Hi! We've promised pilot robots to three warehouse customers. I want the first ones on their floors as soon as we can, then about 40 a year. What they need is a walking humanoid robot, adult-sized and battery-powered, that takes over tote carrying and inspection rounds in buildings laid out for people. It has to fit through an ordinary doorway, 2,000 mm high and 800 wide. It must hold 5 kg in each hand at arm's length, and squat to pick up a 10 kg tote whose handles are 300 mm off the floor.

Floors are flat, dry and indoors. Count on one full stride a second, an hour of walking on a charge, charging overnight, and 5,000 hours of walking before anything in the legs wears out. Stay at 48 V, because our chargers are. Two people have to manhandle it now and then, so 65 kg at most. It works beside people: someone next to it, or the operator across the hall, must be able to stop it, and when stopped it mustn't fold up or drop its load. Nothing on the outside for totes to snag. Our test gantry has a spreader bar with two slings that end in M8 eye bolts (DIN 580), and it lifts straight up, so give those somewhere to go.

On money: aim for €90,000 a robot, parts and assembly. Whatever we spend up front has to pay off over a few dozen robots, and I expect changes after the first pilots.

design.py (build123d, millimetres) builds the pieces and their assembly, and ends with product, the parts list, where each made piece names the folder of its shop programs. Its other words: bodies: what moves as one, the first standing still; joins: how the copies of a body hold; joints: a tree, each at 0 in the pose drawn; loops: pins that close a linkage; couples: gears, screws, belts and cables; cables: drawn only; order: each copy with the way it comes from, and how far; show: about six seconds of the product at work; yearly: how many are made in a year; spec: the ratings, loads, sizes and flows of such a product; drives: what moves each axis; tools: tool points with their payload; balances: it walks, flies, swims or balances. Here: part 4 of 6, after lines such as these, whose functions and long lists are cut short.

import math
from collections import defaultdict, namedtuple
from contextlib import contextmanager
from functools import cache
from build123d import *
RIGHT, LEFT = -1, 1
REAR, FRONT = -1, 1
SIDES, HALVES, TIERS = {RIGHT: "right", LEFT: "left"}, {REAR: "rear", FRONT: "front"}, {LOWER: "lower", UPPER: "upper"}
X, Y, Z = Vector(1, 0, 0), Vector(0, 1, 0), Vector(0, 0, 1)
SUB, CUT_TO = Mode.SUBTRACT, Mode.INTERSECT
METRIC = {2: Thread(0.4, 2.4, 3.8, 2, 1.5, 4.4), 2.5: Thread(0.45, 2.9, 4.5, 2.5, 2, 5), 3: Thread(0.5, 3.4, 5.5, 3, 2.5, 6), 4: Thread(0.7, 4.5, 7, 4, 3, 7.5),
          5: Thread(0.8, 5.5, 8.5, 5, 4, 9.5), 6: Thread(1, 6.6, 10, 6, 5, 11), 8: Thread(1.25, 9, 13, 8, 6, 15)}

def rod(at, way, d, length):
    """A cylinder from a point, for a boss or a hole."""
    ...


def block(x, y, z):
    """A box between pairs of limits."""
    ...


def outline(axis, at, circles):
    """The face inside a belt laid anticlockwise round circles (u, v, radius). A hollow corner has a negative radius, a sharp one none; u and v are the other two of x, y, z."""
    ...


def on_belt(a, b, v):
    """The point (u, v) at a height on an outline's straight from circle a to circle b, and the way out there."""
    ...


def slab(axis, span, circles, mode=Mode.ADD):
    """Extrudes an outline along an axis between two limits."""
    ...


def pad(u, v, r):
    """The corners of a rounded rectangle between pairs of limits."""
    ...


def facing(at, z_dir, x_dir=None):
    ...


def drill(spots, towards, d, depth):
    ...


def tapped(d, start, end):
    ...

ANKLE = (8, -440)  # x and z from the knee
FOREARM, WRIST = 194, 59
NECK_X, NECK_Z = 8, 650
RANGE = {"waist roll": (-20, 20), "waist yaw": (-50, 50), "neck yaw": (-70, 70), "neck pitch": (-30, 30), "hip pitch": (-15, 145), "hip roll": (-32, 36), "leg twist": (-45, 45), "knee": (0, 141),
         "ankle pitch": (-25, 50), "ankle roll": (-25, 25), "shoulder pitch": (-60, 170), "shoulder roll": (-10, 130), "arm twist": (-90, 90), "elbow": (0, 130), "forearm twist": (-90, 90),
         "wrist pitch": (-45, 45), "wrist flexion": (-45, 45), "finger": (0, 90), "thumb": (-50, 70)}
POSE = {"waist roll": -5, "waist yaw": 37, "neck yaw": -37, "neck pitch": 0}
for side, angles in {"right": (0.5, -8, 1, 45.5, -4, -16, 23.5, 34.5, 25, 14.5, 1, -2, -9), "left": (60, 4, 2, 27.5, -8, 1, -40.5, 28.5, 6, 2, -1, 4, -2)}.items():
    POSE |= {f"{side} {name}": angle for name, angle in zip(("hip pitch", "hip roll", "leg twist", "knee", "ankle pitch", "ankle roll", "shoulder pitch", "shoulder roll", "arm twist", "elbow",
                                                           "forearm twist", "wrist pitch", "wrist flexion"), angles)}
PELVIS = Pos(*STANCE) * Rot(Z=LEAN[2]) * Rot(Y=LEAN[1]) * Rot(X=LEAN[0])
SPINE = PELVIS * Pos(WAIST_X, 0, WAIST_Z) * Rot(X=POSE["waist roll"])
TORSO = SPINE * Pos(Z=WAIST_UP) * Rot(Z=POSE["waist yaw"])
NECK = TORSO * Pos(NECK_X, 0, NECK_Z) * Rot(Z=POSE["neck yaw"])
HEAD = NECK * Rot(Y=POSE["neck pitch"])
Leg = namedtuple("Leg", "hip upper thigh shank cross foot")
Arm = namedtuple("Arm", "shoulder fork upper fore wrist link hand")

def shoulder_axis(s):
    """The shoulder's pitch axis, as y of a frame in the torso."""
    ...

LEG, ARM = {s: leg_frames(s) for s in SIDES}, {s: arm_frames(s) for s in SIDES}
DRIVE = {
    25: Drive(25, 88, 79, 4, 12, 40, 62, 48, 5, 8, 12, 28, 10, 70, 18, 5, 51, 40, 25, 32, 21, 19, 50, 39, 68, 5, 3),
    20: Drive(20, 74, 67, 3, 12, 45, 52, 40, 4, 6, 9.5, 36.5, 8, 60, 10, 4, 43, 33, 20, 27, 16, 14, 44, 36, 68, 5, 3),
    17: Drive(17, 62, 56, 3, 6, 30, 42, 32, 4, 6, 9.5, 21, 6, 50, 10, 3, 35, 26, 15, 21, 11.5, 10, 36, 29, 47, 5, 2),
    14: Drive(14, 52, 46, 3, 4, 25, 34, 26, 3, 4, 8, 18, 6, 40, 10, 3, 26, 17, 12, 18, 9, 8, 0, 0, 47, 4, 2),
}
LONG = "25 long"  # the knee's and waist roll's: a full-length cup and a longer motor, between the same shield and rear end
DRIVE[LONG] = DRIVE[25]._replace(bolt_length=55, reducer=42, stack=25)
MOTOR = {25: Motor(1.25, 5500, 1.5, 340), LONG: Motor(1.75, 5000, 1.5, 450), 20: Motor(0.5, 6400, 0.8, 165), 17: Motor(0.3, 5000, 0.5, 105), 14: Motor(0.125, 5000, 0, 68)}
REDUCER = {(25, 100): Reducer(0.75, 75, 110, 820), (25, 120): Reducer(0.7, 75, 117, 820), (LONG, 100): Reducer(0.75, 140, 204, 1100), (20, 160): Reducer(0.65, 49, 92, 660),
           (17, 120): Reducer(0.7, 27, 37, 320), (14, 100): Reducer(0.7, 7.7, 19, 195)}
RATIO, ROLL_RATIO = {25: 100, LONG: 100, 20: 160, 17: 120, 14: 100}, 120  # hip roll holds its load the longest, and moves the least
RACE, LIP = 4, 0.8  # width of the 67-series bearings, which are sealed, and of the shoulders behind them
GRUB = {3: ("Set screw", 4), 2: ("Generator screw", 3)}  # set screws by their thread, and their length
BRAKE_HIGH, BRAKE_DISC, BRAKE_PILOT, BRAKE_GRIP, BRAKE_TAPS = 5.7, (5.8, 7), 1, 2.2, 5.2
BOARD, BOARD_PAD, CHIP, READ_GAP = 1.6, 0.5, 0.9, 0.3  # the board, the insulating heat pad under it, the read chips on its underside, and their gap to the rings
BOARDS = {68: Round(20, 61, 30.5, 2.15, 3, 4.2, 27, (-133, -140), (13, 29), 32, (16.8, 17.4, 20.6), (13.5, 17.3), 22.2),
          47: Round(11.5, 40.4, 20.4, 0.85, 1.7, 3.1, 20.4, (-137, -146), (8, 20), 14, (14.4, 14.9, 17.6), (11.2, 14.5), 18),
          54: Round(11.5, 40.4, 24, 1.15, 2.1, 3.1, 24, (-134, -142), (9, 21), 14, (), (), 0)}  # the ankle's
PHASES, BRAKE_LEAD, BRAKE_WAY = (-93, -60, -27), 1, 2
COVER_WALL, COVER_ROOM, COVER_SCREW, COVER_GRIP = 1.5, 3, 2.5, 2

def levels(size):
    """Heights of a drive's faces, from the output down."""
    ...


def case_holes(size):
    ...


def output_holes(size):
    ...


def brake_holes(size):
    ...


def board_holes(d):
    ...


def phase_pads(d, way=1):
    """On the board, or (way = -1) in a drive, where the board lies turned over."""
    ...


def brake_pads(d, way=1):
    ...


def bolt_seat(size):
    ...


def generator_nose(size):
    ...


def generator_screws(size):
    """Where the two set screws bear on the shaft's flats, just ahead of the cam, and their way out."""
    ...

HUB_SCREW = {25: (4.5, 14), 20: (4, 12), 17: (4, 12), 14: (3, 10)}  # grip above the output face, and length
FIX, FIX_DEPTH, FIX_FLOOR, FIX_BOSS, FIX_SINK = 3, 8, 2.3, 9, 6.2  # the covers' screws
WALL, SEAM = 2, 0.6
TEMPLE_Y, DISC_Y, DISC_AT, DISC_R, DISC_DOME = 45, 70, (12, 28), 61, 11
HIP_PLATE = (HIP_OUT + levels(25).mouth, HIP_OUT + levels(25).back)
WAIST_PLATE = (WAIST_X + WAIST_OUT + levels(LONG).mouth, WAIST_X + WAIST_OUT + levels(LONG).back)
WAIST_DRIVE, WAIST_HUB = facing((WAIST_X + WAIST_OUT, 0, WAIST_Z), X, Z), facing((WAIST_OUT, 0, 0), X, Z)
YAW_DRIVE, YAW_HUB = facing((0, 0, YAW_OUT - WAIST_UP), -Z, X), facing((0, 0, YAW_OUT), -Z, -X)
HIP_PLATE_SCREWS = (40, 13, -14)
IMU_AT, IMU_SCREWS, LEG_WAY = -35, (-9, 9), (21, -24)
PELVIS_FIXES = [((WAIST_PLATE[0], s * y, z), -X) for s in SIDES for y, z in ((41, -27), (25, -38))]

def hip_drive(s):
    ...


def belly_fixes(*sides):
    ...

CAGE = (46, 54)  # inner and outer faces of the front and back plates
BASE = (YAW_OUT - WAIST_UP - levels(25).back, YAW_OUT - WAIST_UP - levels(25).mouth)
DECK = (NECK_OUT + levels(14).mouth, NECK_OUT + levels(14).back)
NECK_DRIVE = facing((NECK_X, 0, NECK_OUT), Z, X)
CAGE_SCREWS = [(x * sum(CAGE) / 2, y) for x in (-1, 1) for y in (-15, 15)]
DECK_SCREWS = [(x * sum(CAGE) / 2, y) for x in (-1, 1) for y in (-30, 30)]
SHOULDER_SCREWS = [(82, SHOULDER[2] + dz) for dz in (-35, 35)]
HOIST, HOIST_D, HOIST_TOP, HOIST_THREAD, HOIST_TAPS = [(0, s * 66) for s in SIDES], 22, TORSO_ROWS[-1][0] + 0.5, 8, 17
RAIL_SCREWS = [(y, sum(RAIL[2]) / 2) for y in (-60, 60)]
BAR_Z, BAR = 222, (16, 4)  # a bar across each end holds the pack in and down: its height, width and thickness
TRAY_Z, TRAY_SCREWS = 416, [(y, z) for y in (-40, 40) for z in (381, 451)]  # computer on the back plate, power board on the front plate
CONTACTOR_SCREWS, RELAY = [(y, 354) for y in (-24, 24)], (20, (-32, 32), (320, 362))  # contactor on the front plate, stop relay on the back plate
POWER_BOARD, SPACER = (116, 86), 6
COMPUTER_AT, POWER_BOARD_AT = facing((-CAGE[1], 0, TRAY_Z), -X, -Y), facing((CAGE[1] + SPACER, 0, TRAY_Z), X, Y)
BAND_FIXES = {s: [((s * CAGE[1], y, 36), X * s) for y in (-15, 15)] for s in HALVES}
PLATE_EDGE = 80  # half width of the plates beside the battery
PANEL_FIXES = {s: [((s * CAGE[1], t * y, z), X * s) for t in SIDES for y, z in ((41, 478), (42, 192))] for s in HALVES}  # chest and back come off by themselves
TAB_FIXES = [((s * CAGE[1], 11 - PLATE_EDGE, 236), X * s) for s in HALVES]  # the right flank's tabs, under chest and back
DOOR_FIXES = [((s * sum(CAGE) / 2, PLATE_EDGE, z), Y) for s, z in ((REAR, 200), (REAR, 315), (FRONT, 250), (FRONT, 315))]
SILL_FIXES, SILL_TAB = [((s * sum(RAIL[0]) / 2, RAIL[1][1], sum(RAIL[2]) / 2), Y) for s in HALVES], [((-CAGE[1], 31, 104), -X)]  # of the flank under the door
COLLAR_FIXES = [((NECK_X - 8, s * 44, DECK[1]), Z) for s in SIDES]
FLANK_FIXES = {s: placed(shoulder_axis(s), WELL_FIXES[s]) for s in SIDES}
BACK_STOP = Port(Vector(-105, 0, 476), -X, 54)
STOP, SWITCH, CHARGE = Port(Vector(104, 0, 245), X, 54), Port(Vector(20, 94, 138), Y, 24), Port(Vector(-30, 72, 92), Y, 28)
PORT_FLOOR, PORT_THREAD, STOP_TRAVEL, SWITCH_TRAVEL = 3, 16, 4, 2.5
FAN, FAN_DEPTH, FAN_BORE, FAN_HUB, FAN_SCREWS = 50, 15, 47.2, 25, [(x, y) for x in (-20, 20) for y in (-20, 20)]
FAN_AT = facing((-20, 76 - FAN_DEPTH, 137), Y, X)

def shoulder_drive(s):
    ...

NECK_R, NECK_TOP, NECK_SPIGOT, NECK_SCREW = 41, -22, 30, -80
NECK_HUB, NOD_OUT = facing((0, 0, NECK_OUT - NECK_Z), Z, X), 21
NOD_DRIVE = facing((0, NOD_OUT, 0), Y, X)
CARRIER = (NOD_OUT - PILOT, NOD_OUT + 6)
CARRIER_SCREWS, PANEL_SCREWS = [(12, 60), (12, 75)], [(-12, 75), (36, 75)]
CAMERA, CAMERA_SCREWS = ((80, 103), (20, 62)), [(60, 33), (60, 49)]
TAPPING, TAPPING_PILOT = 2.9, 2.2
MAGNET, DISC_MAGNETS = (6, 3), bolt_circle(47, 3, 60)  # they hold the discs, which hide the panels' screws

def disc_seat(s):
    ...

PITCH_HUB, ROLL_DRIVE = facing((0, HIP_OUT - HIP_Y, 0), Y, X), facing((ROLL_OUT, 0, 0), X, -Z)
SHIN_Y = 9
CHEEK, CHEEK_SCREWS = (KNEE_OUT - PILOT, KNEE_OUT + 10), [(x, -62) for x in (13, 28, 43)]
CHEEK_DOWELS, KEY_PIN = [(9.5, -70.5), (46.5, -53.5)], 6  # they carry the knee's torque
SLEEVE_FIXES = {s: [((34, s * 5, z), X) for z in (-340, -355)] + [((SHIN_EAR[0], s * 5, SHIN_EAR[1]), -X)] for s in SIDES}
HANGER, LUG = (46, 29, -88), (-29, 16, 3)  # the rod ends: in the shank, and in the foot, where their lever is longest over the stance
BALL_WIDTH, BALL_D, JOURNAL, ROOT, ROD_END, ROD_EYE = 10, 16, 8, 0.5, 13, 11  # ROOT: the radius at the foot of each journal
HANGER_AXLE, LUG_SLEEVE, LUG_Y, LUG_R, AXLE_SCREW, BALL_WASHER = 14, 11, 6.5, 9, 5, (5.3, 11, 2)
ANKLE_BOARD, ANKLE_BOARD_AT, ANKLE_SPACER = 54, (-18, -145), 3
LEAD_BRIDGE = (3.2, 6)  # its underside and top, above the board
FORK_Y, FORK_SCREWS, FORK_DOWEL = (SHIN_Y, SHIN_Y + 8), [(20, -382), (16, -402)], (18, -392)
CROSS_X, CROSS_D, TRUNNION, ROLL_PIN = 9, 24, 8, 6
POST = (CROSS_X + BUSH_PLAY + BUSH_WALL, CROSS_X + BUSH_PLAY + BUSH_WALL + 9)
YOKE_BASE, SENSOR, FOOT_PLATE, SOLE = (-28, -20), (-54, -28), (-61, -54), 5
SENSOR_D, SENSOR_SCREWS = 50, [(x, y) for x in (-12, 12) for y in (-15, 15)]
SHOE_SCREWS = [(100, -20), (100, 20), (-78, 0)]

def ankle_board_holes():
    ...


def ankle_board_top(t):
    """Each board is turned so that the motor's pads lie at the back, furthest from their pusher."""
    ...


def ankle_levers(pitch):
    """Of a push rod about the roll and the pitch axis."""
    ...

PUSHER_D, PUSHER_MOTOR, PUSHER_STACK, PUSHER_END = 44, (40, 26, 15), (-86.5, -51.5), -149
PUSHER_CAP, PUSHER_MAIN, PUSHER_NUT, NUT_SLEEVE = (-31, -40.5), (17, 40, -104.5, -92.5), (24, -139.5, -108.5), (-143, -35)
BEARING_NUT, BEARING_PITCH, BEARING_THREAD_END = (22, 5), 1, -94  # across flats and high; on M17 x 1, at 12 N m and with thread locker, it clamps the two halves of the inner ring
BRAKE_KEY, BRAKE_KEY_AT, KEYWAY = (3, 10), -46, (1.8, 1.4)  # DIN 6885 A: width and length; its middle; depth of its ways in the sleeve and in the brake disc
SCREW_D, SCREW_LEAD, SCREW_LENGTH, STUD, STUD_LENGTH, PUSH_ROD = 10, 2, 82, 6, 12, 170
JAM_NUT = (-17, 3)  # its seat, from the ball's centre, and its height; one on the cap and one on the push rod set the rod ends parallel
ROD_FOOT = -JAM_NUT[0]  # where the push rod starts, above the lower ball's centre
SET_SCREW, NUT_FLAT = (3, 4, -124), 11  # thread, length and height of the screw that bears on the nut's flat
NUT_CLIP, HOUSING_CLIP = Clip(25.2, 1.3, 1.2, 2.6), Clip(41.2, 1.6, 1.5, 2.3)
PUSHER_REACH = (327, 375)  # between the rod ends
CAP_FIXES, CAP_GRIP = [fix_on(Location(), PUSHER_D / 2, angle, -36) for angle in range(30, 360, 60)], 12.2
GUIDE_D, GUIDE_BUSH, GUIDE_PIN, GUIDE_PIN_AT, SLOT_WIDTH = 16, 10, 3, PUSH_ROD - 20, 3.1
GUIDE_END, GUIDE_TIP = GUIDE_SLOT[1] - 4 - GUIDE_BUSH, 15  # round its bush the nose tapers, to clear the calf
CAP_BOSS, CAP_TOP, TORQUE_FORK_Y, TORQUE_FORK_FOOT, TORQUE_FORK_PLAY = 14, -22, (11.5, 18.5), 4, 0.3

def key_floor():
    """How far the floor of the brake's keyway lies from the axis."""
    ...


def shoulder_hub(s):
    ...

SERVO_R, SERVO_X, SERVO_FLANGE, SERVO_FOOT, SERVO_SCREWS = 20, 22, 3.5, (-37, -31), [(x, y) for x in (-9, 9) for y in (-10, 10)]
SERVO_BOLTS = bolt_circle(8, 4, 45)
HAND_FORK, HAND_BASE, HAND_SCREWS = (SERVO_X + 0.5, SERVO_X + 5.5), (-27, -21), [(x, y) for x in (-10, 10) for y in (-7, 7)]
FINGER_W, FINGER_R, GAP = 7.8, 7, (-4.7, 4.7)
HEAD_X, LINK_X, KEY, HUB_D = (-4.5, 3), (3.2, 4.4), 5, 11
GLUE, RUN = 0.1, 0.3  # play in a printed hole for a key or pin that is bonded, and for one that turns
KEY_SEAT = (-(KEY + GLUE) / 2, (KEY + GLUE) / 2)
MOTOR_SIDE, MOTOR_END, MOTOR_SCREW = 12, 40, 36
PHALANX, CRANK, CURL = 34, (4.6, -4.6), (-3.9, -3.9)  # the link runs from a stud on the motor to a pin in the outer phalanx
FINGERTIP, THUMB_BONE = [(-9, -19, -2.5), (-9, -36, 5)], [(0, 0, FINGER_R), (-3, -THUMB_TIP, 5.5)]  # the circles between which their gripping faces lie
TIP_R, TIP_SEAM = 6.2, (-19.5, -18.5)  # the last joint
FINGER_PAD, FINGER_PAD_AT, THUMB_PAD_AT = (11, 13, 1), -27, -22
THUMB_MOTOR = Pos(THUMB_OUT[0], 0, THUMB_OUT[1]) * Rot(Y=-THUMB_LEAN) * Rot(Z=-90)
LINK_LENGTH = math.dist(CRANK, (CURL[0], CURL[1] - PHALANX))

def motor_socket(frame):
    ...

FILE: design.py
def make_finger_motor():
    """A bought gear motor with a worm stage"""
    side = MOTOR_SIDE / 2
    with BuildPart() as motor:
        add(block((-side, side), (-side, side), (FINGER_R + 2, MOTOR_END)))
        add(block(HEAD_X, (-side, side), (0, FINGER_R + 2)))
        slab("x", HEAD_X, [(0, 0, FINGER_R), (*CRANK, 2)])
        add(rod((0, *CRANK), X, 2, LINK_X[1]))
        drill([(-5, 0, 0)], X, HUB_D + 0.06, 10)
        drill([(0, -side, MOTOR_SCREW)], Y, 2, MOTOR_SIDE)
    return motor.part


def make_finger_hub():
    with BuildPart() as wheel:
        slab("x", HEAD_X, [(0, 0, HUB_D / 2)])
        add(block((-5, 5), (-KEY / 2, KEY / 2), (-KEY / 2, KEY / 2)), mode=SUB)
    return wheel.part


def make_finger_key():
    """DIN 6885 B. It serves as a square shaft through the motor's hub and both cheeks of the phalanx"""
    with BuildPart() as key:
        Box(16, KEY, KEY)
    return key.part


def knuckle_fork():
    add(block(GAP, (-20, 20), (-FINGER_R - 2.5, 20)), mode=SUB)
    add(block((-10, 10), KEY_SEAT, KEY_SEAT), mode=SUB)


def finger_bone(circles):
    """A phalanx: its side outline, over the finger's width."""
    slab("x", (-FINGER_W, FINGER_W), circles)


def make_inner_phalanx():
    with BuildPart() as bone:
        finger_bone([(0, 0, FINGER_R), (0, -PHALANX, FINGER_R - 0.5)])
        fillet(bone.faces().filter_by(Axis.X).edges(), 2)
        knuckle_fork()
        add(block(GAP, (-20, 20), (8.5 - PHALANX, -60)), mode=SUB)
        add(block((LINK_X[0] - 0.3, GAP[1]), (-20, 20), (0, -60)) - block((0, 10), (4.9, 20), (-18, 8.5 - PHALANX)), mode=SUB)  # the link's slot
        drill([(-10, 0, -PHALANX)], X, 2.5 + GLUE, 20)
    return bone.part

def make_outer_phalanx():
    """Middle and tip in one, with the last joint a seam at a fixed bend"""
    with BuildPart() as bone:
        finger_bone([*FINGERTIP, (0, -21, TIP_R), (2.5, -12, 3.8), (-2.5, -12, 3.8)])
        fillet(bone.faces().filter_by(Axis.X).edges(), 2)
        with BuildSketch(Plane.XY.offset(TIP_SEAM[0])) as seam:
            Rectangle(4 * FINGER_W, 4 * FINGER_R)
            RectangleRounded(2 * (FINGER_W - SEAM), 2 * (TIP_R - SEAM), 2, mode=SUB)
        extrude(seam.sketch, TIP_SEAM[1] - TIP_SEAM[0], mode=SUB)
        slab("x", HEAD_X, [(0, 0, 5.5), (*CURL, 2.4), (-4, -12), (4.5, -12)])
        drill([(-10, 0, 0)], X, 2.5 + RUN, 20)
        drill([(-10, *CURL)], X, 2 + GLUE, 20)
    return bone.part


def pad_seat(circles, z):
    """On the gripping face of a fingertip."""
    (y, _), out = on_belt(*circles, z)
    return facing((0, y, z), (0, *out), X)


def make_finger_pad():
    """Soft rubber, bonded to each fingertip"""
    with BuildPart() as pad_:
        with BuildSketch() as flat:
            RectangleRounded(*FINGER_PAD[:2], 3)
        extrude(flat.sketch, FINGER_PAD[2])
    return pad_.part


def make_finger_link():
    """It lies flat, from the stud's eye along x."""
    with BuildPart() as link:
        slab("z", (0, LINK_X[1] - LINK_X[0]), [(0, 0, 2.4), (5.6, -3.6, -4), (LINK_LENGTH, 0, 2.4), (29.5, 3.2, -2), (6, 1, 3)])
        drill([(0, 0, 0), (LINK_LENGTH, 0, 0)], Z, 2.2, 2)
    return link.part


def make_thumb_base():
    """It swings about z, and holds the thumb's own motor."""
    with BuildPart() as base:
        slab("z", (-FINGER_W, FINGER_W), [(0, 0, FINGER_R), (22, 0, FINGER_R)])
        add(Solid.extrude(outline("z", FINGER_R + 3, pad((-FINGER_W, FINGER_W), (-FINGER_W, FINGER_W), 2)), Z * 36).moved(THUMB_MOTOR))
        add(block((-20, 10), (-20, 20), GAP), mode=SUB)
        add(block((0, 23), (-2, 2), (-2, 4)), mode=SUB)  # the lead's way
        add(block(KEY_SEAT, KEY_SEAT, (-10, 10)), mode=SUB)
        motor_socket(THUMB_MOTOR)
        add(rod((0, 0, MOTOR_SCREW), Y, METRIC[2].clear, 10).moved(THUMB_MOTOR), mode=SUB)
    return base.part


def make_thumb_tip():
    with BuildPart() as tip:
        finger_bone(THUMB_BONE)
        fillet(tip.faces().filter_by(Axis.X).edges(), 2)
        knuckle_fork()
    return tip.part


# ---------------------------------------------------------------- the parts list

ALLOY, STEEL, NYLON = "aluminium 7075-T6", "alloy steel 42CrMo4", "PA12"
WHITE, DARK, BLACK, RED, ANODISED = "#e6e2d9 paint", "#454543 paint", "#101012 paint", "#8e2426 paint", "#1c1c1f anodised"
PIECES = {}


def made(material, finish, *names, **more):
    PIECES.update({name: {"folder": name.lower().replace(" ", "_"), "material": material, "finish": finish, **more} for name in names})


def bought(name, sold_as, material, finish, grams, **more):
    PIECES[name] = {"bought": sold_as, "material": material, "finish": finish, "grams": round(grams, 1), **more}


def paired(*names):
    return [f"{name} {side}" for name in names for side in SIDES.values()]


made(ALLOY, "aluminium", "Waist plate", "Hip plate", "Spine bracket", "Torso plate", "Shoulder plate", "Neck deck", "Neck post", "Head carrier", "Twist plate", "Thigh beam",
     "Upper arm link", "Pusher cap", "Nut sleeve", "Stator ring", "Battery rail", "Battery bar")
made(ALLOY, ANODISED, "Torso base", "Hip bracket", *paired("Thigh bracket", "Shoulder bracket"), "Knee cheek", "Shin beam", "Ankle fork", "Ankle yoke", "Pusher housing", "Shoulder fork", "Elbow bracket",
     "Wrist bracket", "Wrist link")
made(ALLOY, WHITE, "Hand fork")
made(STEEL, "blackened steel", "Ankle cross", "Hanger axle", "Lug sleeve", "Lug pin", "Push rod", "Ball washer", "Hoist post", "Foot plate")
made(NYLON, WHITE, "Pelvis shell front", "Pelvis shell rear", *paired("Haunch left", "Haunch right", "Thigh shell", "Calf", "Elbow shell", "Wrist shell", "Palm"), "Biceps front", "Biceps rear",
     *[f"{name} {tier}" for name in ("Chest", "Back", "Flank right") for tier in TIERS.values()], "Flank left upper", "Battery door", "Sill",
     *[f"Deltoid {side} {half}" for side in SIDES.values() for half in ("front", "rear")], "Wrist tongue", "Inner phalanx", "Outer phalanx", "Thumb base", "Thumb tip")
made(NYLON, WHITE, "Shoe", *paired("Head panel"), inside=DARK)
made(NYLON, DARK, "Waist band front", "Waist band rear", "Collar", "Neck cover", "Head band", "Hip drum", *paired("Knee cuff", "Knee disc", "Ankle sleeve"), "Shoulder cowl", "Shoulder barrel", "Forearm band", "Shoulder cap", "Elbow cap")
made(NYLON, BLACK, "Head disc", "Seam ring", "Wrist spacer")
made(NYLON, RED, "Thigh ring")
made(NYLON, "black plastic", "Battery case front", "Battery case rear", "Torque fork", "Lead bridge")
made("rubber", "#8e2426 rubber", "Sole", "Palm pad")
made("rubber", "black rubber", "Finger pad")
made("stainless steel 304", "stainless steel", "Finger link")
made("FR4", "green", "Power board", *[f"Driver board {d}" for d in BOARDS])

for (size, ratio), r in REDUCER.items():
    d, kind = DRIVE[size], f"{size} i{ratio}"
    reducer = f"strain wave reducer, sealed hollow unit {d.gear}, {d.od} x {d.reducer}, with crossed roller bearing, {ratio} to 1, {r.peak} N m peak"
    ring_share, flange_share, spline_share = (0.15, 0.2, 0.48) if size in (20, LONG) else (0.22, 0.26, 0.35)  # a full-length cup has a longer case
    bought(f"Bearing ring {kind}", reducer, "bearing steel", "blackened steel", ring_share * r.grams)
    bought(f"Output flange {kind}", reducer, "bearing steel", "bright steel", flange_share * r.grams, threads=[tapped(d.out_bolt, (*p, 0), (*p, 0.4 - d.race)) for p in output_holes(size)])
    bought(f"Lip seal {kind}", reducer, "rubber NBR", "black rubber", 0.003 * r.grams)
    bought(f"Shaft seal {kind}", reducer, "rubber FKM", "black rubber", 0.002 * r.grams)
    bought(f"Circular spline {kind}", reducer, "cast iron", "blackened steel", spline_share * r.grams)
    bought(f"Flexspline {kind}", reducer, "alloy steel", "bright steel", 0.045 * r.grams)
    bought(f"Wave generator {kind}", reducer, "bearing steel", "bright steel", 0.12 * r.grams, threads=[tapped(d.grub, at + out * 3, at) for at, out in generator_screws(size)])

for size, d in DRIVE.items():
    m = MOTOR[size]
    motor = f"frameless torque motor {d.stator} x {d.stack}, bore {d.rotor_bore}, 48 V, {m.torque} N m, {m.rpm} rpm"
    bought(f"Stator {size}", motor, "electrical steel and copper", "copper", 0.74 * m.grams)
    bought(f"Rotor {size}", motor, "steel and magnets", "nickel", 0.26 * m.grams)
    made(ALLOY, ANODISED, f"Motor housing {size}")
    made(ALLOY, "aluminium", f"Rotor shaft {size}", f"Cable tube {size}")
    if size == LONG:
        continue
    for ring in ("Inner", "Outer"):
        bought(f"{ring} race {size}", f"sealed thin section ball bearing {d.shaft} x {d.bearing} x {RACE}", "bearing steel", "bright steel", d.shaft / 7)
    if d.brake:
        brake = f"thin spring-applied brake {m.brake} N m, {d.brake} x 7, 48 V, 6 W to lift and 0.7 W to hold"
        bought(f"Brake body {size}", brake, "mild steel S235", "zinc steel", d.brake, threads=[tapped(COVER_SCREW, (*p, 0), (*p, BRAKE_TAPS)) for p in brake_holes(size)])
        bought(f"Brake disc {size}", brake, "steel with linings", "black linings", d.brake / 6)
    bought(f"Motor encoder {size}", f"magnetic encoder ring, one fine track on a steel dish, bore {d.shaft}", "steel and bonded ferrite", "black plastic", d.board / 15)
    bought(f"Output encoder {size}", f"magnetic encoder ring, absolute, master and nonius tracks on a steel hub, bore {d.tube}", "steel and bonded ferrite", "black plastic", d.board / 20)
    made(ALLOY, "aluminium", f"Motor shield {size}")
    made(NYLON, "black plastic", f"Drive cover {size}")
    made("silicone", "grey rubber", f"Board pad {d.board}")

PUSHER_TORQUE, PUSHER_RPM, SCREW_EFFICIENCY = (0.42, 1.08), 5000, 0.84  # rated and peak N m
PUSH, PUSH_SPEED = [SCREW_EFFICIENCY * math.tau * 1000 * torque / SCREW_LEAD for torque in PUSHER_TORQUE], PUSHER_RPM / 60 * SCREW_LEAD  # N and mm a second at each rod
for piece, grams in (("Pusher stator", 143), ("Pusher rotor", 77)):
    bought(piece, f"frameless torque motor {PUSHER_MOTOR[0]} x {PUSHER_STACK[1] - PUSHER_STACK[0]:g}, bore {PUSHER_MOTOR[2]}, 48 V, {PUSHER_TORQUE[0]} N m, {PUSHER_RPM} rpm", "electrical steel, copper and magnets", "copper", grams)
for piece, material, grams in (("Encoder head", "FR4 and plastic", 3), ("Encoder magnet", "steel and magnet", 2.5)):
    bought(piece, "absolute multi-turn magnetic kit encoder 20 mm, no battery, SSI, 5 V 0.3 W", material, "black plastic", grams)
for piece, sold_as, grams in (("Nut circlip", "bore circlip DIN 472 24 x 1.2", 1.4), ("Housing ring", "bore snap ring SB 40 x 1.5", 3.2)):
    bought(piece, sold_as, "spring steel", "blackened spring steel", grams, flexible=True)
for ring, grams in (("inner", 34), ("outer", 48)):
    bought(f"Thrust race {ring}", "four-point ball bearing QJ 203, 17 x 40 x 12, 17 kN dynamic, 11.4 kN static", "bearing steel", "bright steel", grams)
bought("Bearing nut", f"hex lock nut M{PUSHER_MAIN[0]}x{BEARING_PITCH}, {BEARING_NUT[0]} across flats, {BEARING_NUT[1]} high", "steel C45", "zinc steel", 8,
       threads=[{"male": False, "d": PUSHER_MAIN[0], "pitch": BEARING_PITCH, "from": [0, 0, 0], "to": [0, 0, BEARING_NUT[1]]}])
keyed_brake = f"{PIECES['Brake body 17']['bought']}, bore {DRIVE[17].shaft} with keyway"
PIECES.update({f"Pusher brake {part}": {**PIECES[f"Brake {part} 17"], "bought": keyed_brake} for part in ("body", "disc")})
bought("Brake key", f"parallel key DIN6885 A {BRAKE_KEY[0]} x {BRAKE_KEY[0]} x {BRAKE_KEY[1]}, steel C45", "steel C45", "bright steel", 0.7)
roller_screw = f"planetary roller screw {SCREW_D} x {SCREW_LEAD} with cylindrical nut {PUSHER_NUT[0]} x {PUSHER_NUT[2] - PUSHER_NUT[1]:g}, 13 kN dynamic, 18 kN static"
bought("Roller nut", roller_screw, "bearing steel", "bright steel", 78)
bought("Roller screw", roller_screw, "bearing steel", "bright steel", 52, threads=[{**tapped(STUD, (0, 0, 0), (0, 0, -STUD_LENGTH)), "male": True}])
rod_end = "high-angle rod end M6, bore 8, with narrow eye and short stud"
bought("Rod end", rod_end, "alloy steel", "blackened steel", 12, threads=[{**tapped(STUD, (0, 0, -ROD_END), (0, 0, -ROD_END - STUD_LENGTH)), "male": True}])
bought("Rod ball", rod_end, "bearing steel", "bright steel", 10)
for piece, sold_as, grams in (("Trunnion bush", "flanged composite bush 8 x 10 x 7.5, flange 15", 2.3), ("Roll bush", "flanged composite bush 6 x 8 x 8, flange 12", 1.8), ("Guide bush", "wrapped composite bush 10 x 12 x 10", 2.6)):
    bought(piece, sold_as, "steel, bronze and PTFE", "bronze", grams)
bought("Board spacer", "nylon spacer 3.2 x 6 x 6", "PA6", "white plastic", 0.2)
bought("Ankle board spacer", "nylon spacer 2.7 x 5 x 3", "PA6", "white plastic", 0.1)
bought("Foot sensor", "six-axis force and torque sensor 50 x 26, 2500 N, 120 N m, with CAN, 48 V 1 W", "stainless steel", "stainless steel", 260, threads=[tapped(4, (*p, z), (*p, z + t)) for p in SENSOR_SCREWS for z, t in zip(SENSOR, (10, -10))])
# A finger's brushless motor gives 2.6 mN m at 25000 rpm, through 1000 to 1 at 27 %. Its worm locks itself, so a closed hand holds its load without current.
# Hung in four fingers, 5 kg put 0.36 N m on each, and 0.54 in walking. Half closed, they squeeze with 30 N (65 at peak), and rubber on both sides (friction 0.8) then holds 5 kg (10.6)
WRIST_TORQUE, FINGER_TORQUE = (5, 11), (0.7, 1.5)  # rated and peak N m
servo = f"servo actuator 40 x {2 * SERVO_X} with size 11 strain wave gear, encoder, driver, a flange at each end and the bus led through, 48 V, {WRIST_TORQUE[0]} N m, {WRIST_TORQUE[1]} N m peak"
bought("Wrist servo", servo, ALLOY, ANODISED, 195, threads=[tapped(3, (*p, WRIST + SERVO_FOOT[0]), (*p, WRIST + SERVO_FOOT[0] - 7)) for p in SERVO_SCREWS])
bought("Servo output", servo, "alloy steel", "bright steel", 40, threads=[tapped(2.5, (s * HAND_FORK[0], *p), (s * (SERVO_X - SERVO_FLANGE + 0.1), *p)) for s in HALVES for p in SERVO_BOLTS])
finger_motor = f"brushless micro planetary and worm gear motor {MOTOR_SIDE} x {MOTOR_END + FINGER_R} with encoder and CAN driver, 12 V 9 W, {FINGER_TORQUE[0]} N m, {FINGER_TORQUE[1]} N m peak"
bought("Finger motor", finger_motor, "steel", "black steel", 28, threads=[tapped(2, (0, -MOTOR_SIDE / 2, MOTOR_SCREW), (0, MOTOR_SIDE / 2, MOTOR_SCREW))])
bought("Finger hub", finger_motor, "steel", "black steel", 4)
bought("Finger key", f"square-ended parallel key DIN6885 B {KEY} x {KEY} x 16", "steel C45", "bright steel", 3.1)
bought("Hand converter", "step-down module 48 V to 12 V, 6 A, short-circuit proof, 20 x 18 x 7", "FR4", "green", 7)
bought("Inertial sensor", "inertial measurement unit with CAN, 48 V 0.5 W", ALLOY, ANODISED, 9)
bought("Cell block", "lithium-ion pack 13S4P of 21700 cells, 48 V 20 Ah, with protection board, thermistors, 60 A fuse and socket", "steel cells", "blue plastic", 3850)
bought("Battery plug", "keyed latching battery plug, 2 poles of 90 A and 2 of 5 A", "PA6 and brass", "yellow plastic", 18)
bought("Stop relay", "two-channel safety relay with radio stop receiver, 1 s release delay, 12 V 2 W", "ABS", "yellow plastic", 70)
for piece, grams in (("Fan frame", 18.6), ("Fan rotor", 12.8)):
    bought(piece, "axial fan 50 x 50 x 15, 12 V 1.5 W, 21 m3/h", "PBT-GF30", "black plastic", grams)
bought("Computer", "computer module with carrier, heat sink and fan, 12 V 40 W", "aluminium and FR4", ANODISED, 330)
bought("Contactor", "DC contactor 60 V 60 A, coil 48 V 2 W", "copper and plastic", "black plastic", 110)
bought("Depth camera", "stereo depth camera, USB, 5 V 2 W", "aluminium and glass", ANODISED, 60, threads=[tapped(3, (x, CARRIER[0], z), (x, CARRIER[0] - 7, z)) for x, z in CAMERA_SCREWS])
panel_thread = lambda male, start, end: [{"male": male, "d": PORT_THREAD, "pitch": 1, "from": [0, 0, start], "to": [0, 0, end]}]
stop, switch, socket_ = "emergency stop button 16 mm, 30 mm head, twist release, 2 NC", "panel push button 16 mm, latching, flush, 3 A", "round panel socket GX16 with its insert, 4 pins, 5 A"
bought("Stop body", stop, "PA6", "black plastic", 5, threads=panel_thread(True, -9.5, -0.5))
bought("Stop head", stop, "PA6", "red plastic", 6)
bought("Stop ring", stop, "PA6", "grey plastic", 1.5, threads=panel_thread(False, -5.9, -2))
bought("Stop contacts", stop, "PA6", "grey plastic", 5)
bought("Switch body", switch, "stainless steel 304", "stainless steel", 13.7, threads=panel_thread(True, 0, -15))
bought("Switch button", switch, "stainless steel 304", "stainless steel", 2.3)
bought("Switch nut", switch, "brass", "nickel", 2.4, threads=panel_thread(False, -2, -5))
bought("Charging socket", socket_, "zinc alloy", "nickel", 11.8, threads=panel_thread(True, 0, 11.5))
bought("Socket nut", socket_, "brass", "nickel", 1.4, threads=panel_thread(False, 2, 4))
PIECES.update({name: {"bought": standard} for name, standard in {"Jam nut": "ISO4035 M6", "Lock nut": "ISO7040 M5", "Magnet": "MAGNET 6x3", "Set screw": "ISO4026 M3x4", "Generator screw": "ISO4026 M2x3"}.items()})


# ---------------------------------------------------------------- bodies, joints and steps, filled as the robot is put together

PLACES, BODIES, STEPS = defaultdict(list), defaultdict(list), [[]]
JOINS, JOINTS, COUPLES, LOOPS, DRIVES, CABLES, TOOLS = [], [], [], [], [], [], []
WIRED, PUSHERS, KNUCKLE_MOTORS = {}, {}, {}  # the frames of what the cables reach
HERE, TURNED = Location(), Rot(Z=180)


class Body:
    """What moves as one, with a frame in which places and ways are given. A path is one or more moves from a piece's place outward."""

    def __init__(self, name, frame):
        self.name, self.frame = name, frame

    def at(self, place):
        return Body(self.name, self.frame * place)

    def point(self, p=(0, 0, 0)):
        return [round(v, 3) for v in (self.frame * Pos(*p)).position]

    def way(self, v):
        return [round(a - b, 6) for a, b in zip((self.frame * Pos(*v)).position, self.frame.position)]

    def via(self, *points):
        """Stops of a cable."""
        return [(self.name, Vector(self.point(p))) for p in points]

    def put(self, piece):
        PLACES[piece].append(self.frame)
        BODIES[self.name].append(copy := f"{piece}-{len(PLACES[piece])}")
        return copy

    def step(self, copies, *path):
        how = {"path": [self.way(move) for move in path]} if path[1:] else {"from": self.way(path[0].normalized()), "travel": round(path[0].length)} if path else {}
        STEPS[-1].append({"put": copies, **how})
        return copies

    def fit(self, piece, *path, at=HERE):
        return self.step([self.at(at).put(piece)], *path)[0]

    @contextmanager
    def aside(self, name, *path):
        """What is built on the bench first, and then comes in as one."""
        STEPS.append([])
        yield
        steps = STEPS.pop()
        STEPS[-1].append({"group": name, "steps": steps})
        self.step(["@" + name], *path)

    def screws(self, kind, d, length, seats, axis=Z, reach=12, *then):
        """Screws whose heads bear at the seats and look along the axis; then is the rest of their way out."""
        size = f"{d}x{length}" if kind == "TAPPING" else f"M{d}x{length}"
        piece = {"ISO4762": "Screw", "ISO7380": "Button screw", "TAPPING": "Tapping screw"}[kind] + " " + size
        PIECES[piece] = {"bought": f"{kind} {size}"}
        self.step([self.at(facing(seat, axis)).put(piece) for seat in seats], axis * (length + reach), *then)

    def bolts(self, d, length, seats, axis=Z, reach=12):
        self.screws("ISO4762", d, length, seats, axis, reach)

    def hub_bolts(self, size, frame, reach=12, on_top=None):
        """on_top: grip and length where the heads aren't sunk."""
        grip, length = on_top or HUB_SCREW[size]
        self.at(frame).bolts(DRIVE[size].out_bolt, length, [(*p, grip) for p in output_holes(size)], Z, reach)

    def fixes(self, fixes, reach=40):
        """The screws of a cover."""
        for way in dict.fromkeys(tuple(out) for _, out in fixes):
            self.screws("ISO7380", FIX, FIX_DEPTH, [Vector(at) + out * FIX_FLOOR for at, out in fixes if tuple(out) == way], Vector(way), reach)

    def dowel(self, d, length, at, axis, *path):
        """The fingers' small pins are plain, the others hardened."""
        PIECES[f"Dowel {d}x{length}"] = {"bought": f"ISO2338 {d}x{length}"}
        if d >= GUIDE_PIN:
            bought(f"Dowel {d}x{length}", f"hardened dowel pin {d} m6 x {length}, steel, ISO 8734", "hardened steel, 60 HRC", "ground steel", d * d * length / 162)
        return self.fit(f"Dowel {d}x{length}", *path, at=facing(at, axis))


def joint(name, kind, on, moves, axis, limits=None, now=0, **more):
    """A joint at the origin of the moving body's frame. The limits are those of the upright robot; now is the angle at which it stands."""
    JOINTS.append({"name": name, "type": kind, "on": on.name, "moves": moves.name, "at": moves.point(), "axis": moves.way(axis), **({"range": [round(v - now, 1) for v in limits]} if limits else {}), **more})


def join(kind, *pairs):
    JOINS.extend([*pair, kind] for pair in pairs)


def drives(name, by, rated, peak, speed, brake=False, **more):
    DRIVES.append({"joint": name, "by": by, "rated": rated, "peak": peak, "speed": speed, "brake": brake, **more})


def cable(d, stops, finish="black rubber"):
    """A cable from stop to stop, with bends of a little over three diameters' radius."""
    ways, through = [(b - a).normalized() for (_, a), (_, b) in zip(stops, stops[1:])], []
    for (name, p), before, after in zip(stops, ways[:1] + ways, ways + ways[-1:]):
        reach = 3.2 * d * math.tan(math.radians(before.get_angle(after)) / 2)
        for at, way in [(p - before * reach, before), (p + after * reach, after)] if reach > 0.2 else [(p, after)]:
            through.append([name, [round(v, 2) for v in at], [round(v, 3) for v in way]])
    CABLES.append({"d": d, "finish": finish, "through": through})


def rotary_drive(name, size, case, out, turn, carried=False, clock=0, then=()):
    """Builds a drive into the eye of the body case; out is the body on its output. Both frames lie on the output face.
    The joint turns about their z (turn = 1) or against it (-1); a carried drive has its case in the link that moves; clock turns its sockets round; then is the rest of the motor's way out."""
    case = case.at(Rot(Z=clock))
    d, m, z, rotor = DRIVE[size], MOTOR[size], levels(size), Body(name + " rotor", case.frame)
    ratio, b = ROLL_RATIO if name.endswith("hip roll") else RATIO[size], BOARDS[d.board]
    front_end, rear_end = Pos(Z=z.recess - levels(d.gear).recess), Pos(Z=z.floor - levels(d.gear).floor)
    part = lambda piece, owner, at: owner.at(at).put(f"{piece} {d.gear}")
    gear = lambda piece, owner: owner.put(f"{piece} {size} i{ratio}")
    races = lambda at: [part("Inner race", rotor, Pos(Z=at)), part("Outer race", case, Pos(Z=at))]
    with case.aside(name + " motor", Z * (z.mouth - generator_nose(size) - 1), *then):
        housing, rear = case.fit(f"Motor housing {size}"), case.step(races(z.floor), Z * 60)
        if d.brake:
            case.step([part("Brake body", case, Pos(Z=z.floor)), part("Brake disc", rotor, Pos(Z=z.floor))], Z * 60)
            case.bolts(COVER_SCREW, 6, [(*p, z.floor - BRAKE_GRIP) for p in brake_holes(size)], -Z)
        stator = case.fit(f"Stator {size}", Z * 60)
        with case.aside(name + " shaft", Z * 60):
            shaft, magnets = rotor.fit(f"Rotor shaft {size}"), rotor.fit(f"Rotor {size}", Z * 60)
        front, shield = case.step(races(z.front), Z * 60), case.fit(f"Motor shield {d.gear}", Z * 60, at=front_end)
        encoder = rotor.fit(f"Motor encoder {d.gear}", -Z * 12, at=rear_end)
        wave, (grub, grub_length) = rotor.fit(f"Wave generator {size} i{ratio}", Z * 20), GRUB[d.grub]
        for at, way in generator_screws(size):
            rotor.fit(grub, way * 30, at=facing(at + way * grub_length, way))
    flange, cup = gear("Output flange", out), gear("Flexspline", out)
    case.step([*(gear(piece, case) for piece in ("Bearing ring", "Lip seal", "Circular spline")), flange, cup, gear("Shaft seal", out)], Z * 30)
    case.bolts(d.bolt, d.bolt_length, [(*p, bolt_seat(size)) for p in case_holes(size)])
    tube, ring = out.fit(f"Cable tube {size}", Z * z.board), part("Output encoder", out, rear_end)
    case.step([ring], -Z * 12, *then)
    case.fit(f"Board pad {d.board}", -Z * 12, *then, at=Pos(Z=z.rear) * Rot(X=180))
    case.fit(f"Driver board {d.board}", -Z * 12, *then, at=Pos(Z=z.board) * Rot(X=180))
    case.fit(f"Drive cover {d.gear}", -Z * 12, *then, at=rear_end)
    case.screws("ISO4762", COVER_SCREW, 8, [(*p, z.top - COVER_GRIP) for p in board_holes(d.board)], -Z, 4 if then else 12, *then)
    join("glue", (stator, housing), (shield, housing), (tube, flange), (ring, tube), (front[1], shield), (rear[1], housing), *[(piece, shaft) for piece in (magnets, encoder, wave, front[0], rear[0])])
    joint(name, "hinge", *((out, case) if carried else (case, out)), Z * turn, RANGE[name.removeprefix("left ").removeprefix("right ")], POSE[name])
    joint(rotor.name, "hinge", case, rotor, Z)
    COUPLES.append({"follows": rotor.name, "drive": name, "ratio": (turn if carried else -turn) * ratio, "between": [wave, cup], "unit": True})
    r = REDUCER[size, ratio]
    drives(name, [stator, magnets], round(min(m.torque * ratio * r.efficiency, r.average), 1), r.peak, round(6 * m.rpm / ratio), bool(m.brake))
    beside = b.rim > d.stator / 2 - 2  # the leads leave the winding at its side, or at its end
    for p in phase_pads(d.board, -1):
        cable(b.lead, case.via((*p, z.stack_end - (1.6 if beside else d.winding)), (*p, z.board)), "red rubber")
    for p in brake_pads(d.board, -1) * bool(d.brake):
        cable(BRAKE_LEAD, case.via((*p, z.floor + 3), (*p, z.board)), "blue rubber")
    WIRED[name] = size, case, out


# ---------------------------------------------------------------- putting it together

pelvis, spine, torso, neck, head = Body("pelvis", PELVIS), Body("spine", SPINE), Body("torso", TORSO), Body("neck", NECK), Body("head", HEAD)
LEGS = {s: Leg(*(Body(f"{side} {name}", frame) for name, frame in zip(("hip", "haunch", "thigh", "shank", "ankle cross", "foot"), LEG[s]))) for s, side in SIDES.items()}
ARMS = {s: Arm(*(Body(f"{side} {name}", frame) for name, frame in zip(("shoulder", "shoulder fork", "upper arm", "elbow", "forearm", "wrist", "hand"), ARM[s]))) for s, side in SIDES.items()}
TURNED_OVER = {LEFT: HERE, RIGHT: Rot(X=180)}
TURNED_ROUND = {LEFT: HERE, RIGHT: TURNED}


def fit_battery_bar(s):
    seat = torso.at(facing((0, s * PLATE_EDGE, BAR_Z), Y * s, X))
    seat.fit("Battery bar", Z * 60)
    seat.bolts(FIX, 10, [(t * sum(CAGE) / 2, 0, BAR[1]) for t in HALVES], Z, 40)


def build_torso_frame():
    torso.fit("Torso base")
    rotary_drive("waist yaw", 25, torso.at(YAW_DRIVE), spine.at(YAW_HUB), -1, carried=True)
    torso.fit("Torso plate", Z * 20, at=TURNED)
    for s, side in SIDES.items():
        with torso.aside(f"{side} shoulder plate", X * 20):
            torso.fit("Shoulder plate", at=shoulder_axis(s) * TURNED_OVER[s])
            rotary_drive(f"{side} shoulder pitch", 20, torso.at(shoulder_axis(s) * shoulder_drive(s)), ARMS[s].shoulder.at(shoulder_hub(s)), -s, clock=-60 * s)
    torso.fit("Torso plate", X * 20)
    torso.bolts(4, 16, [(*p, BASE[0] + 4) for p in CAGE_SCREWS], -Z)
    for plate in (torso, torso.at(TURNED)):
        plate.bolts(4, 16, [(CAGE[1], s * y, z) for s in SIDES for y, z in SHOULDER_SCREWS], X)
        plate.fit("Battery rail", Y * 160)
        plate.bolts(4, 16, [(CAGE[1], *p) for p in RAIL_SCREWS], X)
    fit_battery_bar(RIGHT)
    with torso.aside("neck deck", Z * 40):
        torso.fit("Neck deck")
        torso.step([torso.at(Pos(*p, DECK[1])).put("Hoist post") for p in HOIST], Z * 20)
        torso.bolts(HOIST_THREAD, 16, [(*p, DECK[0]) for p in HOIST], -Z)
        rotary_drive("neck yaw", 14, torso.at(NECK_DRIVE), neck.at(NECK_HUB), 1, clock=180)
    torso.bolts(4, 16, [(*p, DECK[1]) for p in DECK_SCREWS])
    torso.fit("Computer", -X * 20, at=COMPUTER_AT)
    torso.bolts(3, 16, [(-CAGE[1] - 8, *p) for p in TRAY_SCREWS], -X, 30)
    torso.step([torso.at(facing((CAGE[1], *p), X)).put("Board spacer") for p in TRAY_SCREWS], X * 20)
    torso.fit("Power board", X * 20, at=POWER_BOARD_AT)
    torso.bolts(3, 16, [(CAGE[1] + SPACER + BOARD, *p) for p in TRAY_SCREWS], X)
    torso.fit("Contactor", X * 20)
    torso.bolts(3, 12, [(CAGE[1] + 4, *p) for p in CONTACTOR_SCREWS], X, 40)
    torso.fit("Stop relay", -X * 20)
    torso.bolts(3, 12, [(-CAGE[1] - 4, *p) for p in CONTACTOR_SCREWS], -X, 30)
    spine.fit("Spine bracket", -Z * 20)
    spine.hub_bolts(25, YAW_HUB)


def bond_panel(name):
    join("glue", [torso.fit(f"{name} lower"), torso.fit(f"{name} upper", Z * 20)])


def build_battery():
    """To change it: door off, plug out, left bar off, and pull."""
    with torso.aside("battery", Y * 220):
        rear, cells = torso.fit("Battery case rear"), torso.fit("Cell block", X * 50)
        join("glue", (torso.fit("Battery case front", X * 50), rear))
    fit_battery_bar(LEFT)
    join("press", (torso.fit("Battery plug", Y * 60), cells))


def panel_button(name, port, fixed, moving, travel):
    seat = torso.at(facing(port.at, port.out, port.out.cross(Z)))
    button = Body(name, seat.frame)
    unit = seat.step([seat.put(fixed), button.put(moving)], Z * 70)
    joint(name, "slide", seat, button, -Z, (0, travel), holds_by=unit)
    return seat


def build_stop_button(name, port):
    stop = panel_button(name, port, "Stop body", "Stop head", STOP_TRAVEL)
    stop.fit("Stop ring", -Z * 20, at=Pos(Z=2 - PORT_FLOOR))
    stop.fit("Stop contacts", -Z * 20)


def build_sill():
    torso.fit("Sill")
    panel_button("main switch", SWITCH, "Switch body", "Switch button", SWITCH_TRAVEL).fit("Switch nut", -Z * 40, at=Pos(Z=2 - PORT_FLOOR))
    socket = torso.at(facing(CHARGE.at, Y) * Pos(Z=-PORT_FLOOR))
    socket.fit("Charging socket", -Z * 30)
    socket.fit("Socket nut", Z * 40, at=Pos(Z=PORT_FLOOR - 2))
    fan = torso.at(FAN_AT)
    rotor = Body("fan", fan.frame)
    fan.step([fan.put("Fan frame"), rotor.put("Fan rotor")], -Z * 50)
    fan.screws("TAPPING", TAPPING, 22, [(*p, 0) for p in FAN_SCREWS], -Z)
    joint("fan", "hinge", fan, rotor, Z)


def build_trunk():
    pelvis.fit("Waist plate")
    rotary_drive("waist roll", LONG, pelvis.at(WAIST_DRIVE), spine.at(WAIST_HUB), 1)
    pelvis.fit("Inertial sensor", -Z * 40)
    pelvis.bolts(2.5, 16, [(WAIST_PLATE[0] - 8, y, IMU_AT) for y in IMU_SCREWS], -X, 40)
    with spine.aside("torso frame", X * 130):
        build_torso_frame()
    spine.hub_bolts(25, WAIST_HUB)
    for s, side in SIDES.items():
        with pelvis.aside(f"{side} hip plate", Y * s * 110):
            pelvis.fit("Hip plate", at=Pos(Y=min(s, 0) * sum(HIP_PLATE)))
            rotary_drive(f"{side} hip pitch", 25, pelvis.at(hip_drive(s)), LEGS[s].hip.at(TURNED_OVER[s] * PITCH_HUB), -s, clock=-60 * s)
        pelvis.bolts(5, 20, [(WAIST_PLATE[0], s * sum(HIP_PLATE) / 2, z) for z in HIP_PLATE_SCREWS], -X, 40)
    for s, half in HALVES.items():
        pelvis.fit(f"Pelvis shell {half}", X * s * 150)
    pelvis.fixes(PELVIS_FIXES, 80)
    pelvis.fixes(belly_fixes(*SIDES), 15)
    with torso.aside("right flank", -Y * 110):
        bond_panel("Flank right")
    torso.fit("Flank left upper", Y * 110)
    torso.fixes(FLANK_FIXES[RIGHT] + FLANK_FIXES[LEFT] + TAB_FIXES)
    with torso.aside("sill", Y * 110):
        build_sill()
    torso.fixes(SILL_FIXES + SILL_TAB, 60)
    build_battery()
    torso.fit("Battery door", Y * 110)
    torso.fixes(DOOR_FIXES, 60)
    torso.fit("Collar", Z * 70)
    torso.fixes(COLLAR_FIXES)

def close_trunk():
    """These covers go on last, so that fuses, boards and computer can be reached on the finished robot."""
    for half, name in ((REAR, "Back"), (FRONT, "Chest")):
        with torso.aside(name.lower(), X * half * 140):
            bond_panel(name)
            build_stop_button(f"{name.lower()} stop button", STOP if half == FRONT else BACK_STOP)
        torso.fixes(PANEL_FIXES[half], 75)
        torso.fit(f"Waist band {HALVES[half]}", X * half * 90)
        torso.fixes(BAND_FIXES[half])


def build_head():
    neck.fit("Neck post", Z * 60)
    neck.hub_bolts(14, NECK_HUB, 50, (6, 12))
    rotary_drive("neck pitch", 14, neck.at(NOD_DRIVE), head.at(NOD_DRIVE), 1, clock=-90)
    head.fit("Head carrier", Y * 20)
    head.hub_bolts(14, NOD_DRIVE)
    for s in HALVES:
        cover = torso.at(Pos(NECK_X, 0, NECK_Z) * Rot(Z=-90 * s))
        cover.fit("Neck cover", Y * 70)
        cover.screws("TAPPING", TAPPING, 9.5, [(0, NECK_SPIGOT + FIX_FLOOR, NECK_SCREW)], Y, 20)
    head.fit("Head band", Z * 220)
    head.screws("TAPPING", TAPPING, 13, [(x, CARRIER[1] - 3, z) for x, z in CARRIER_SCREWS], Y, 30)
    head.fit("Depth camera", -X * 25, -Y * 90)
    head.bolts(3, 10, [(x, CARRIER[1] - 3, z) for x, z in CAMERA_SCREWS], Y, 30)
    for s, side in SIDES.items():
        panel = head.fit(f"Head panel {side}", Y * s * 40)
        head.screws("TAPPING", TAPPING, 13, [(x, s * (TEMPLE_Y + FIX_FLOOR), z) for x, z in PANEL_SCREWS], Y * s, 30)
        seat = head.at(disc_seat(s))
        fixed = seat.step([seat.at(Pos(*p, -MAGNET[1])).put("Magnet") for p in DISC_MAGNETS], Z * 10)
        with seat.aside(f"{side} head disc", Z * 20):
            disc, loose = seat.fit("Head disc"), seat.step([seat.at(Pos(*p)).put("Magnet") for p in DISC_MAGNETS], -Z * 10)
        join("glue", *[(magnet, panel) for magnet in fixed], *[(magnet, disc) for magnet in loose])
        join("magnet", *zip(loose, fixed))


def build_pusher(name, s, shank, foot):
    """A screw drive between its two rod ends."""
    hanger, lug = (HANGER[0], s * HANGER[1], HANGER[2]), (LUG[0], s * LUG[1], LUG[2])
    top, low = Vector(shank.point(hanger)), Vector(foot.point(lug))
    up, length = (top - low).normalized(), (top - low).length
    case = Body(name, facing(top, up, Vector(shank.way(Y)).cross(up)))
    nut, push = Body(name + " nut", case.frame), Body(name + " rod", case.frame * Pos(Z=-length))
    with shank.aside(name, Y * s * 50):
        housing, bush = case.fit("Pusher housing"), case.fit("Guide bush", -Z * 20, at=Pos(Z=GUIDE_END))
        with case.aside(name + " sleeve", Z * 350):
            sleeve = nut.fit("Nut sleeve")
            main = case.step([nut.put("Thrust race inner"), case.put("Thrust race outer")], Z * 75)
            nut.fit("Bearing nut", Z * 65, at=Pos(Z=PUSHER_MAIN[3]))
            magnets = nut.fit("Pusher rotor", Z * 55)
            key = nut.fit("Brake key", X * 15, at=facing((key_floor(), 0, BRAKE_KEY_AT), X, Z))
            roller_nut, screw = case.step([nut.put("Roller nut"), push.at(Pos(Z=ROD_FOOT + PUSH_ROD)).put("Roller screw")], -Z * 90)
            nut.fit("Nut circlip", -Z * 80, at=Pos(Z=PUSHER_NUT[1] - NUT_CLIP.thick))
            nut.fit("Set screw", X * 15, at=facing((NUT_FLAT + SET_SCREW[1], 0, SET_SCREW[2]), X))
            push_rod, magnet = push.fit("Push rod", -Z * 20, at=Pos(Z=ROD_FOOT)), nut.fit("Encoder magnet", Z * 10)
        case.fit("Housing ring", Z * 80, at=Pos(Z=PUSHER_MAIN[3]))
        pin = push.dowel(GUIDE_PIN, GUIDE_D, (-GUIDE_D / 2, 0, ROD_FOOT + GUIDE_PIN_AT), X, X * 25)
        ring, stator = case.fit("Stator ring", Z * 65), case.fit("Pusher stator", Z * 60)
        with case.aside(name + " cap", Z * 30):
            cap, head, under = case.fit("Pusher cap"), case.fit("Encoder head", -Z * 25), Pos(Z=PUSHER_CAP[1]) * Rot(X=180)
            rear = case.step([nut.at(under).put("Inner race 17"), case.at(under).put("Outer race 17")], -Z * 20)
            case.step([case.at(under).put("Pusher brake body"), nut.at(under).put("Pusher brake disc")], -Z * 20)
            case.bolts(COVER_SCREW, 16, [(*p, PUSHER_CAP[1] + CAP_GRIP) for p in brake_holes(17)])
        for at, out in CAP_FIXES:
            case.screws("ISO7380", FIX, FIX_DEPTH, [at], out)
        with case.aside(name + " rod end", Z * 20):
            case.step([case.put("Rod end"), shank.at(Pos(*hanger)).put("Rod ball")])
            case.fit("Jam nut", -Z * 20, at=Pos(Z=JAM_NUT[0]))
        fork = case.at(TURNED_ROUND[-s])
        fork.fit("Torque fork", Y * 30)
        fork.bolts(FIX, 10, [(0, sum(TORQUE_FORK_Y) / 2, CAP_TOP + TORQUE_FORK_FOOT)], Z, 20)
        with push.aside(name + " lower rod end", -Z * 20):
            eye = push.at(Rot(Y=180))
            eye.step([eye.put("Rod end"), foot.at(Pos(*lug)).put("Rod ball")])
            eye.fit("Jam nut", -Z * 20, at=Pos(Z=JAM_NUT[0]))
    join("glue", (stator, housing), (ring, housing), (main[1], housing), (cap, housing), (rear[1], cap), (head, cap), (pin, push_rod),
         *[(piece, sleeve) for piece in (magnets, key, main[0], rear[0], magnet, roller_nut)])
    join("press", (bush, housing))
    joint(name + " hanger", "ball", shank, case, Z, range={"tilt": [-15, 15], "lean": [-15, 15], "turn": [-0.5, 0.5]})
    joint(nut.name, "hinge", case, nut, Z)
    joint(push.name, "slide", case, push, -Z, PUSHER_REACH, length)
    LOOPS.append({"between": [push.name, foot.name], "at": push.point(), "type": "ball"})
    COUPLES.append({"follows": nut.name, "drive": push.name, "ratio": 360 / SCREW_LEAD, "between": [roller_nut, screw], "unit": True})
    PUSHERS[shank.name, s] = case
    return [stator, magnets]


def build_shank(s):
    side, (_, _, thigh, shank, cross, foot) = SIDES[s], LEGS[s]
    beam = shank.fit("Shin beam")
    join("press", *[(shank.dowel(KEY_PIN, length, (x, y, z), Y, Y * 40), beam) for (x, z), y, length in [*((p, SHIN_Y - 12, 20) for p in CHEEK_DOWELS), (FORK_DOWEL, -15, 30)]])
    join("glue", (shank.fit("Hanger axle", Y * 50, at=facing((HANGER[0], 0, HANGER[2]), Y)), beam))
    shank.fit("Knee cheek", Y * 20)
    shank.bolts(6, 30, [(x, SHIN_Y + 15, z) for x, z in CHEEK_SCREWS], Y, 30)
    for t in SIDES:
        shank.step([shank.at(facing((x, t * SHIN_Y, z), Y * t)).put("Ankle board spacer") for x, z in ankle_board_holes()], Y * t * 20)
        board, holes = shank.at(ankle_board_top(t)), board_holes(ANKLE_BOARD)
        board.fit(f"Driver board {ANKLE_BOARD}", Z * 20, at=Pos(Z=-BOARD))
        board.bolts(COVER_SCREW, 10, [(*holes[1], 0)])
        board.fit("Lead bridge", Z * 20)
        board.bolts(COVER_SCREW, 16, [(*p, LEAD_BRIDGE[1]) for p in holes[::2]])
    with shank.aside(f"{side} ankle", -Z * 60):
        yoke = foot.fit("Ankle yoke")
        join("press", *[(foot.fit("Roll bush", X * -t * 9, Z * 30, at=facing((t * POST[0], 0, 0), X * -t)), yoke) for t in HALVES])
        centre = cross.fit("Ankle cross", Z * 30, at=Rot(X=90))
        join("press", (cross.dowel(ROLL_PIN, 32, (-16, 0, 0), X, X * 45), centre))
        join("glue", (foot.fit("Lug sleeve", Y * 30, at=facing((LUG[0], 0, LUG[2]), Y)), yoke))
        foot.fit("Foot sensor", -Z * 20)
        foot.bolts(4, 16, [(*p, YOKE_BASE[1]) for p in SENSOR_SCREWS])
    for t in SIDES:
        with shank.aside(f"{side} ankle fork {SIDES[t]}", Y * t * 20):
            fork = shank.fit("Ankle fork", at=Pos(Y=min(t, 0) * sum(FORK_Y)))
            join("press", (shank.fit("Trunnion bush", Y * -t * 20, at=facing((ANKLE[0], t * FORK_Y[0], ANKLE[1]), Y * -t)), fork))
    shank.bolts(5, 40, [(x, FORK_Y[1], z) for x, z in FORK_SCREWS], Y)
    shank.step([shank.at(facing((x, -FORK_Y[1], z), -Y)).put("Lock nut") for x, z in FORK_SCREWS], -Y * 20)
    joint(f"{side} ankle pitch", "hinge", shank, cross, Y, RANGE["ankle pitch"], POSE[f"{side} ankle pitch"])
    joint(f"{side} ankle roll", "hinge", cross, foot, X * s, RANGE["ankle roll"], POSE[f"{side} ankle roll"])
    outer, inner = (build_pusher(f"{side} {place} pusher", t, shank, foot) for place, t in (("outer", s), ("inner", -s)))
    foot.fit("Lug pin", Y * 50, at=facing((LUG[0], 0, LUG[2]), Y))
    for owner, (x, y, z) in ((shank, HANGER), (foot, LUG)):
        for t in SIDES:
            face = owner.at(facing((x, t * (y + BALL_WIDTH / 2), z), Y * t))
            face.fit("Ball washer", Z * 15)
            face.screws("ISO7380", AXLE_SCREW, 8, [(0, 0, BALL_WASHER[2])])
    # Both pushers work both axes, together for pitch and against each other for roll; each axis names one of them
    # The torques are those at push-off, with the toes right up, where the levers are shortest in walking; the speeds are those of upright standing
    weakest, upright = ankle_levers(RANGE["ankle pitch"][0]), ankle_levers(0)
    for name, other, motor in (("pitch", "roll", outer), ("roll", "pitch", inner)):
        drives(f"{side} ankle {name}", motor, *(round(2 * push * weakest[name] / 1000) for push in PUSH), round(math.degrees(PUSH_SPEED / upright[name])), True, **{"with": f"{side} ankle {other}"})
    for t, half in SIDES.items():
        shank.fit(f"Ankle sleeve {half}", Y * t * 50)
        shank.fixes(SLEEVE_FIXES[t])
    with foot.aside(f"{side} shoe", -Z * 90):
        plate = foot.fit("Foot plate")
        foot.fit("Shoe", Z * 30)
        foot.screws("TAPPING", TAPPING, 13, [(*p, FOOT_PLATE[0] + 3) for p in SHOE_SCREWS], -Z)
    foot.bolts(4, 12, [(*p, FOOT_PLATE[0] + 4) for p in SENSOR_SCREWS], -Z)
    join("glue", (foot.fit("Sole", -Z * 20, at=Pos(Z=FOOT_PLATE[0] - SOLE)), plate))
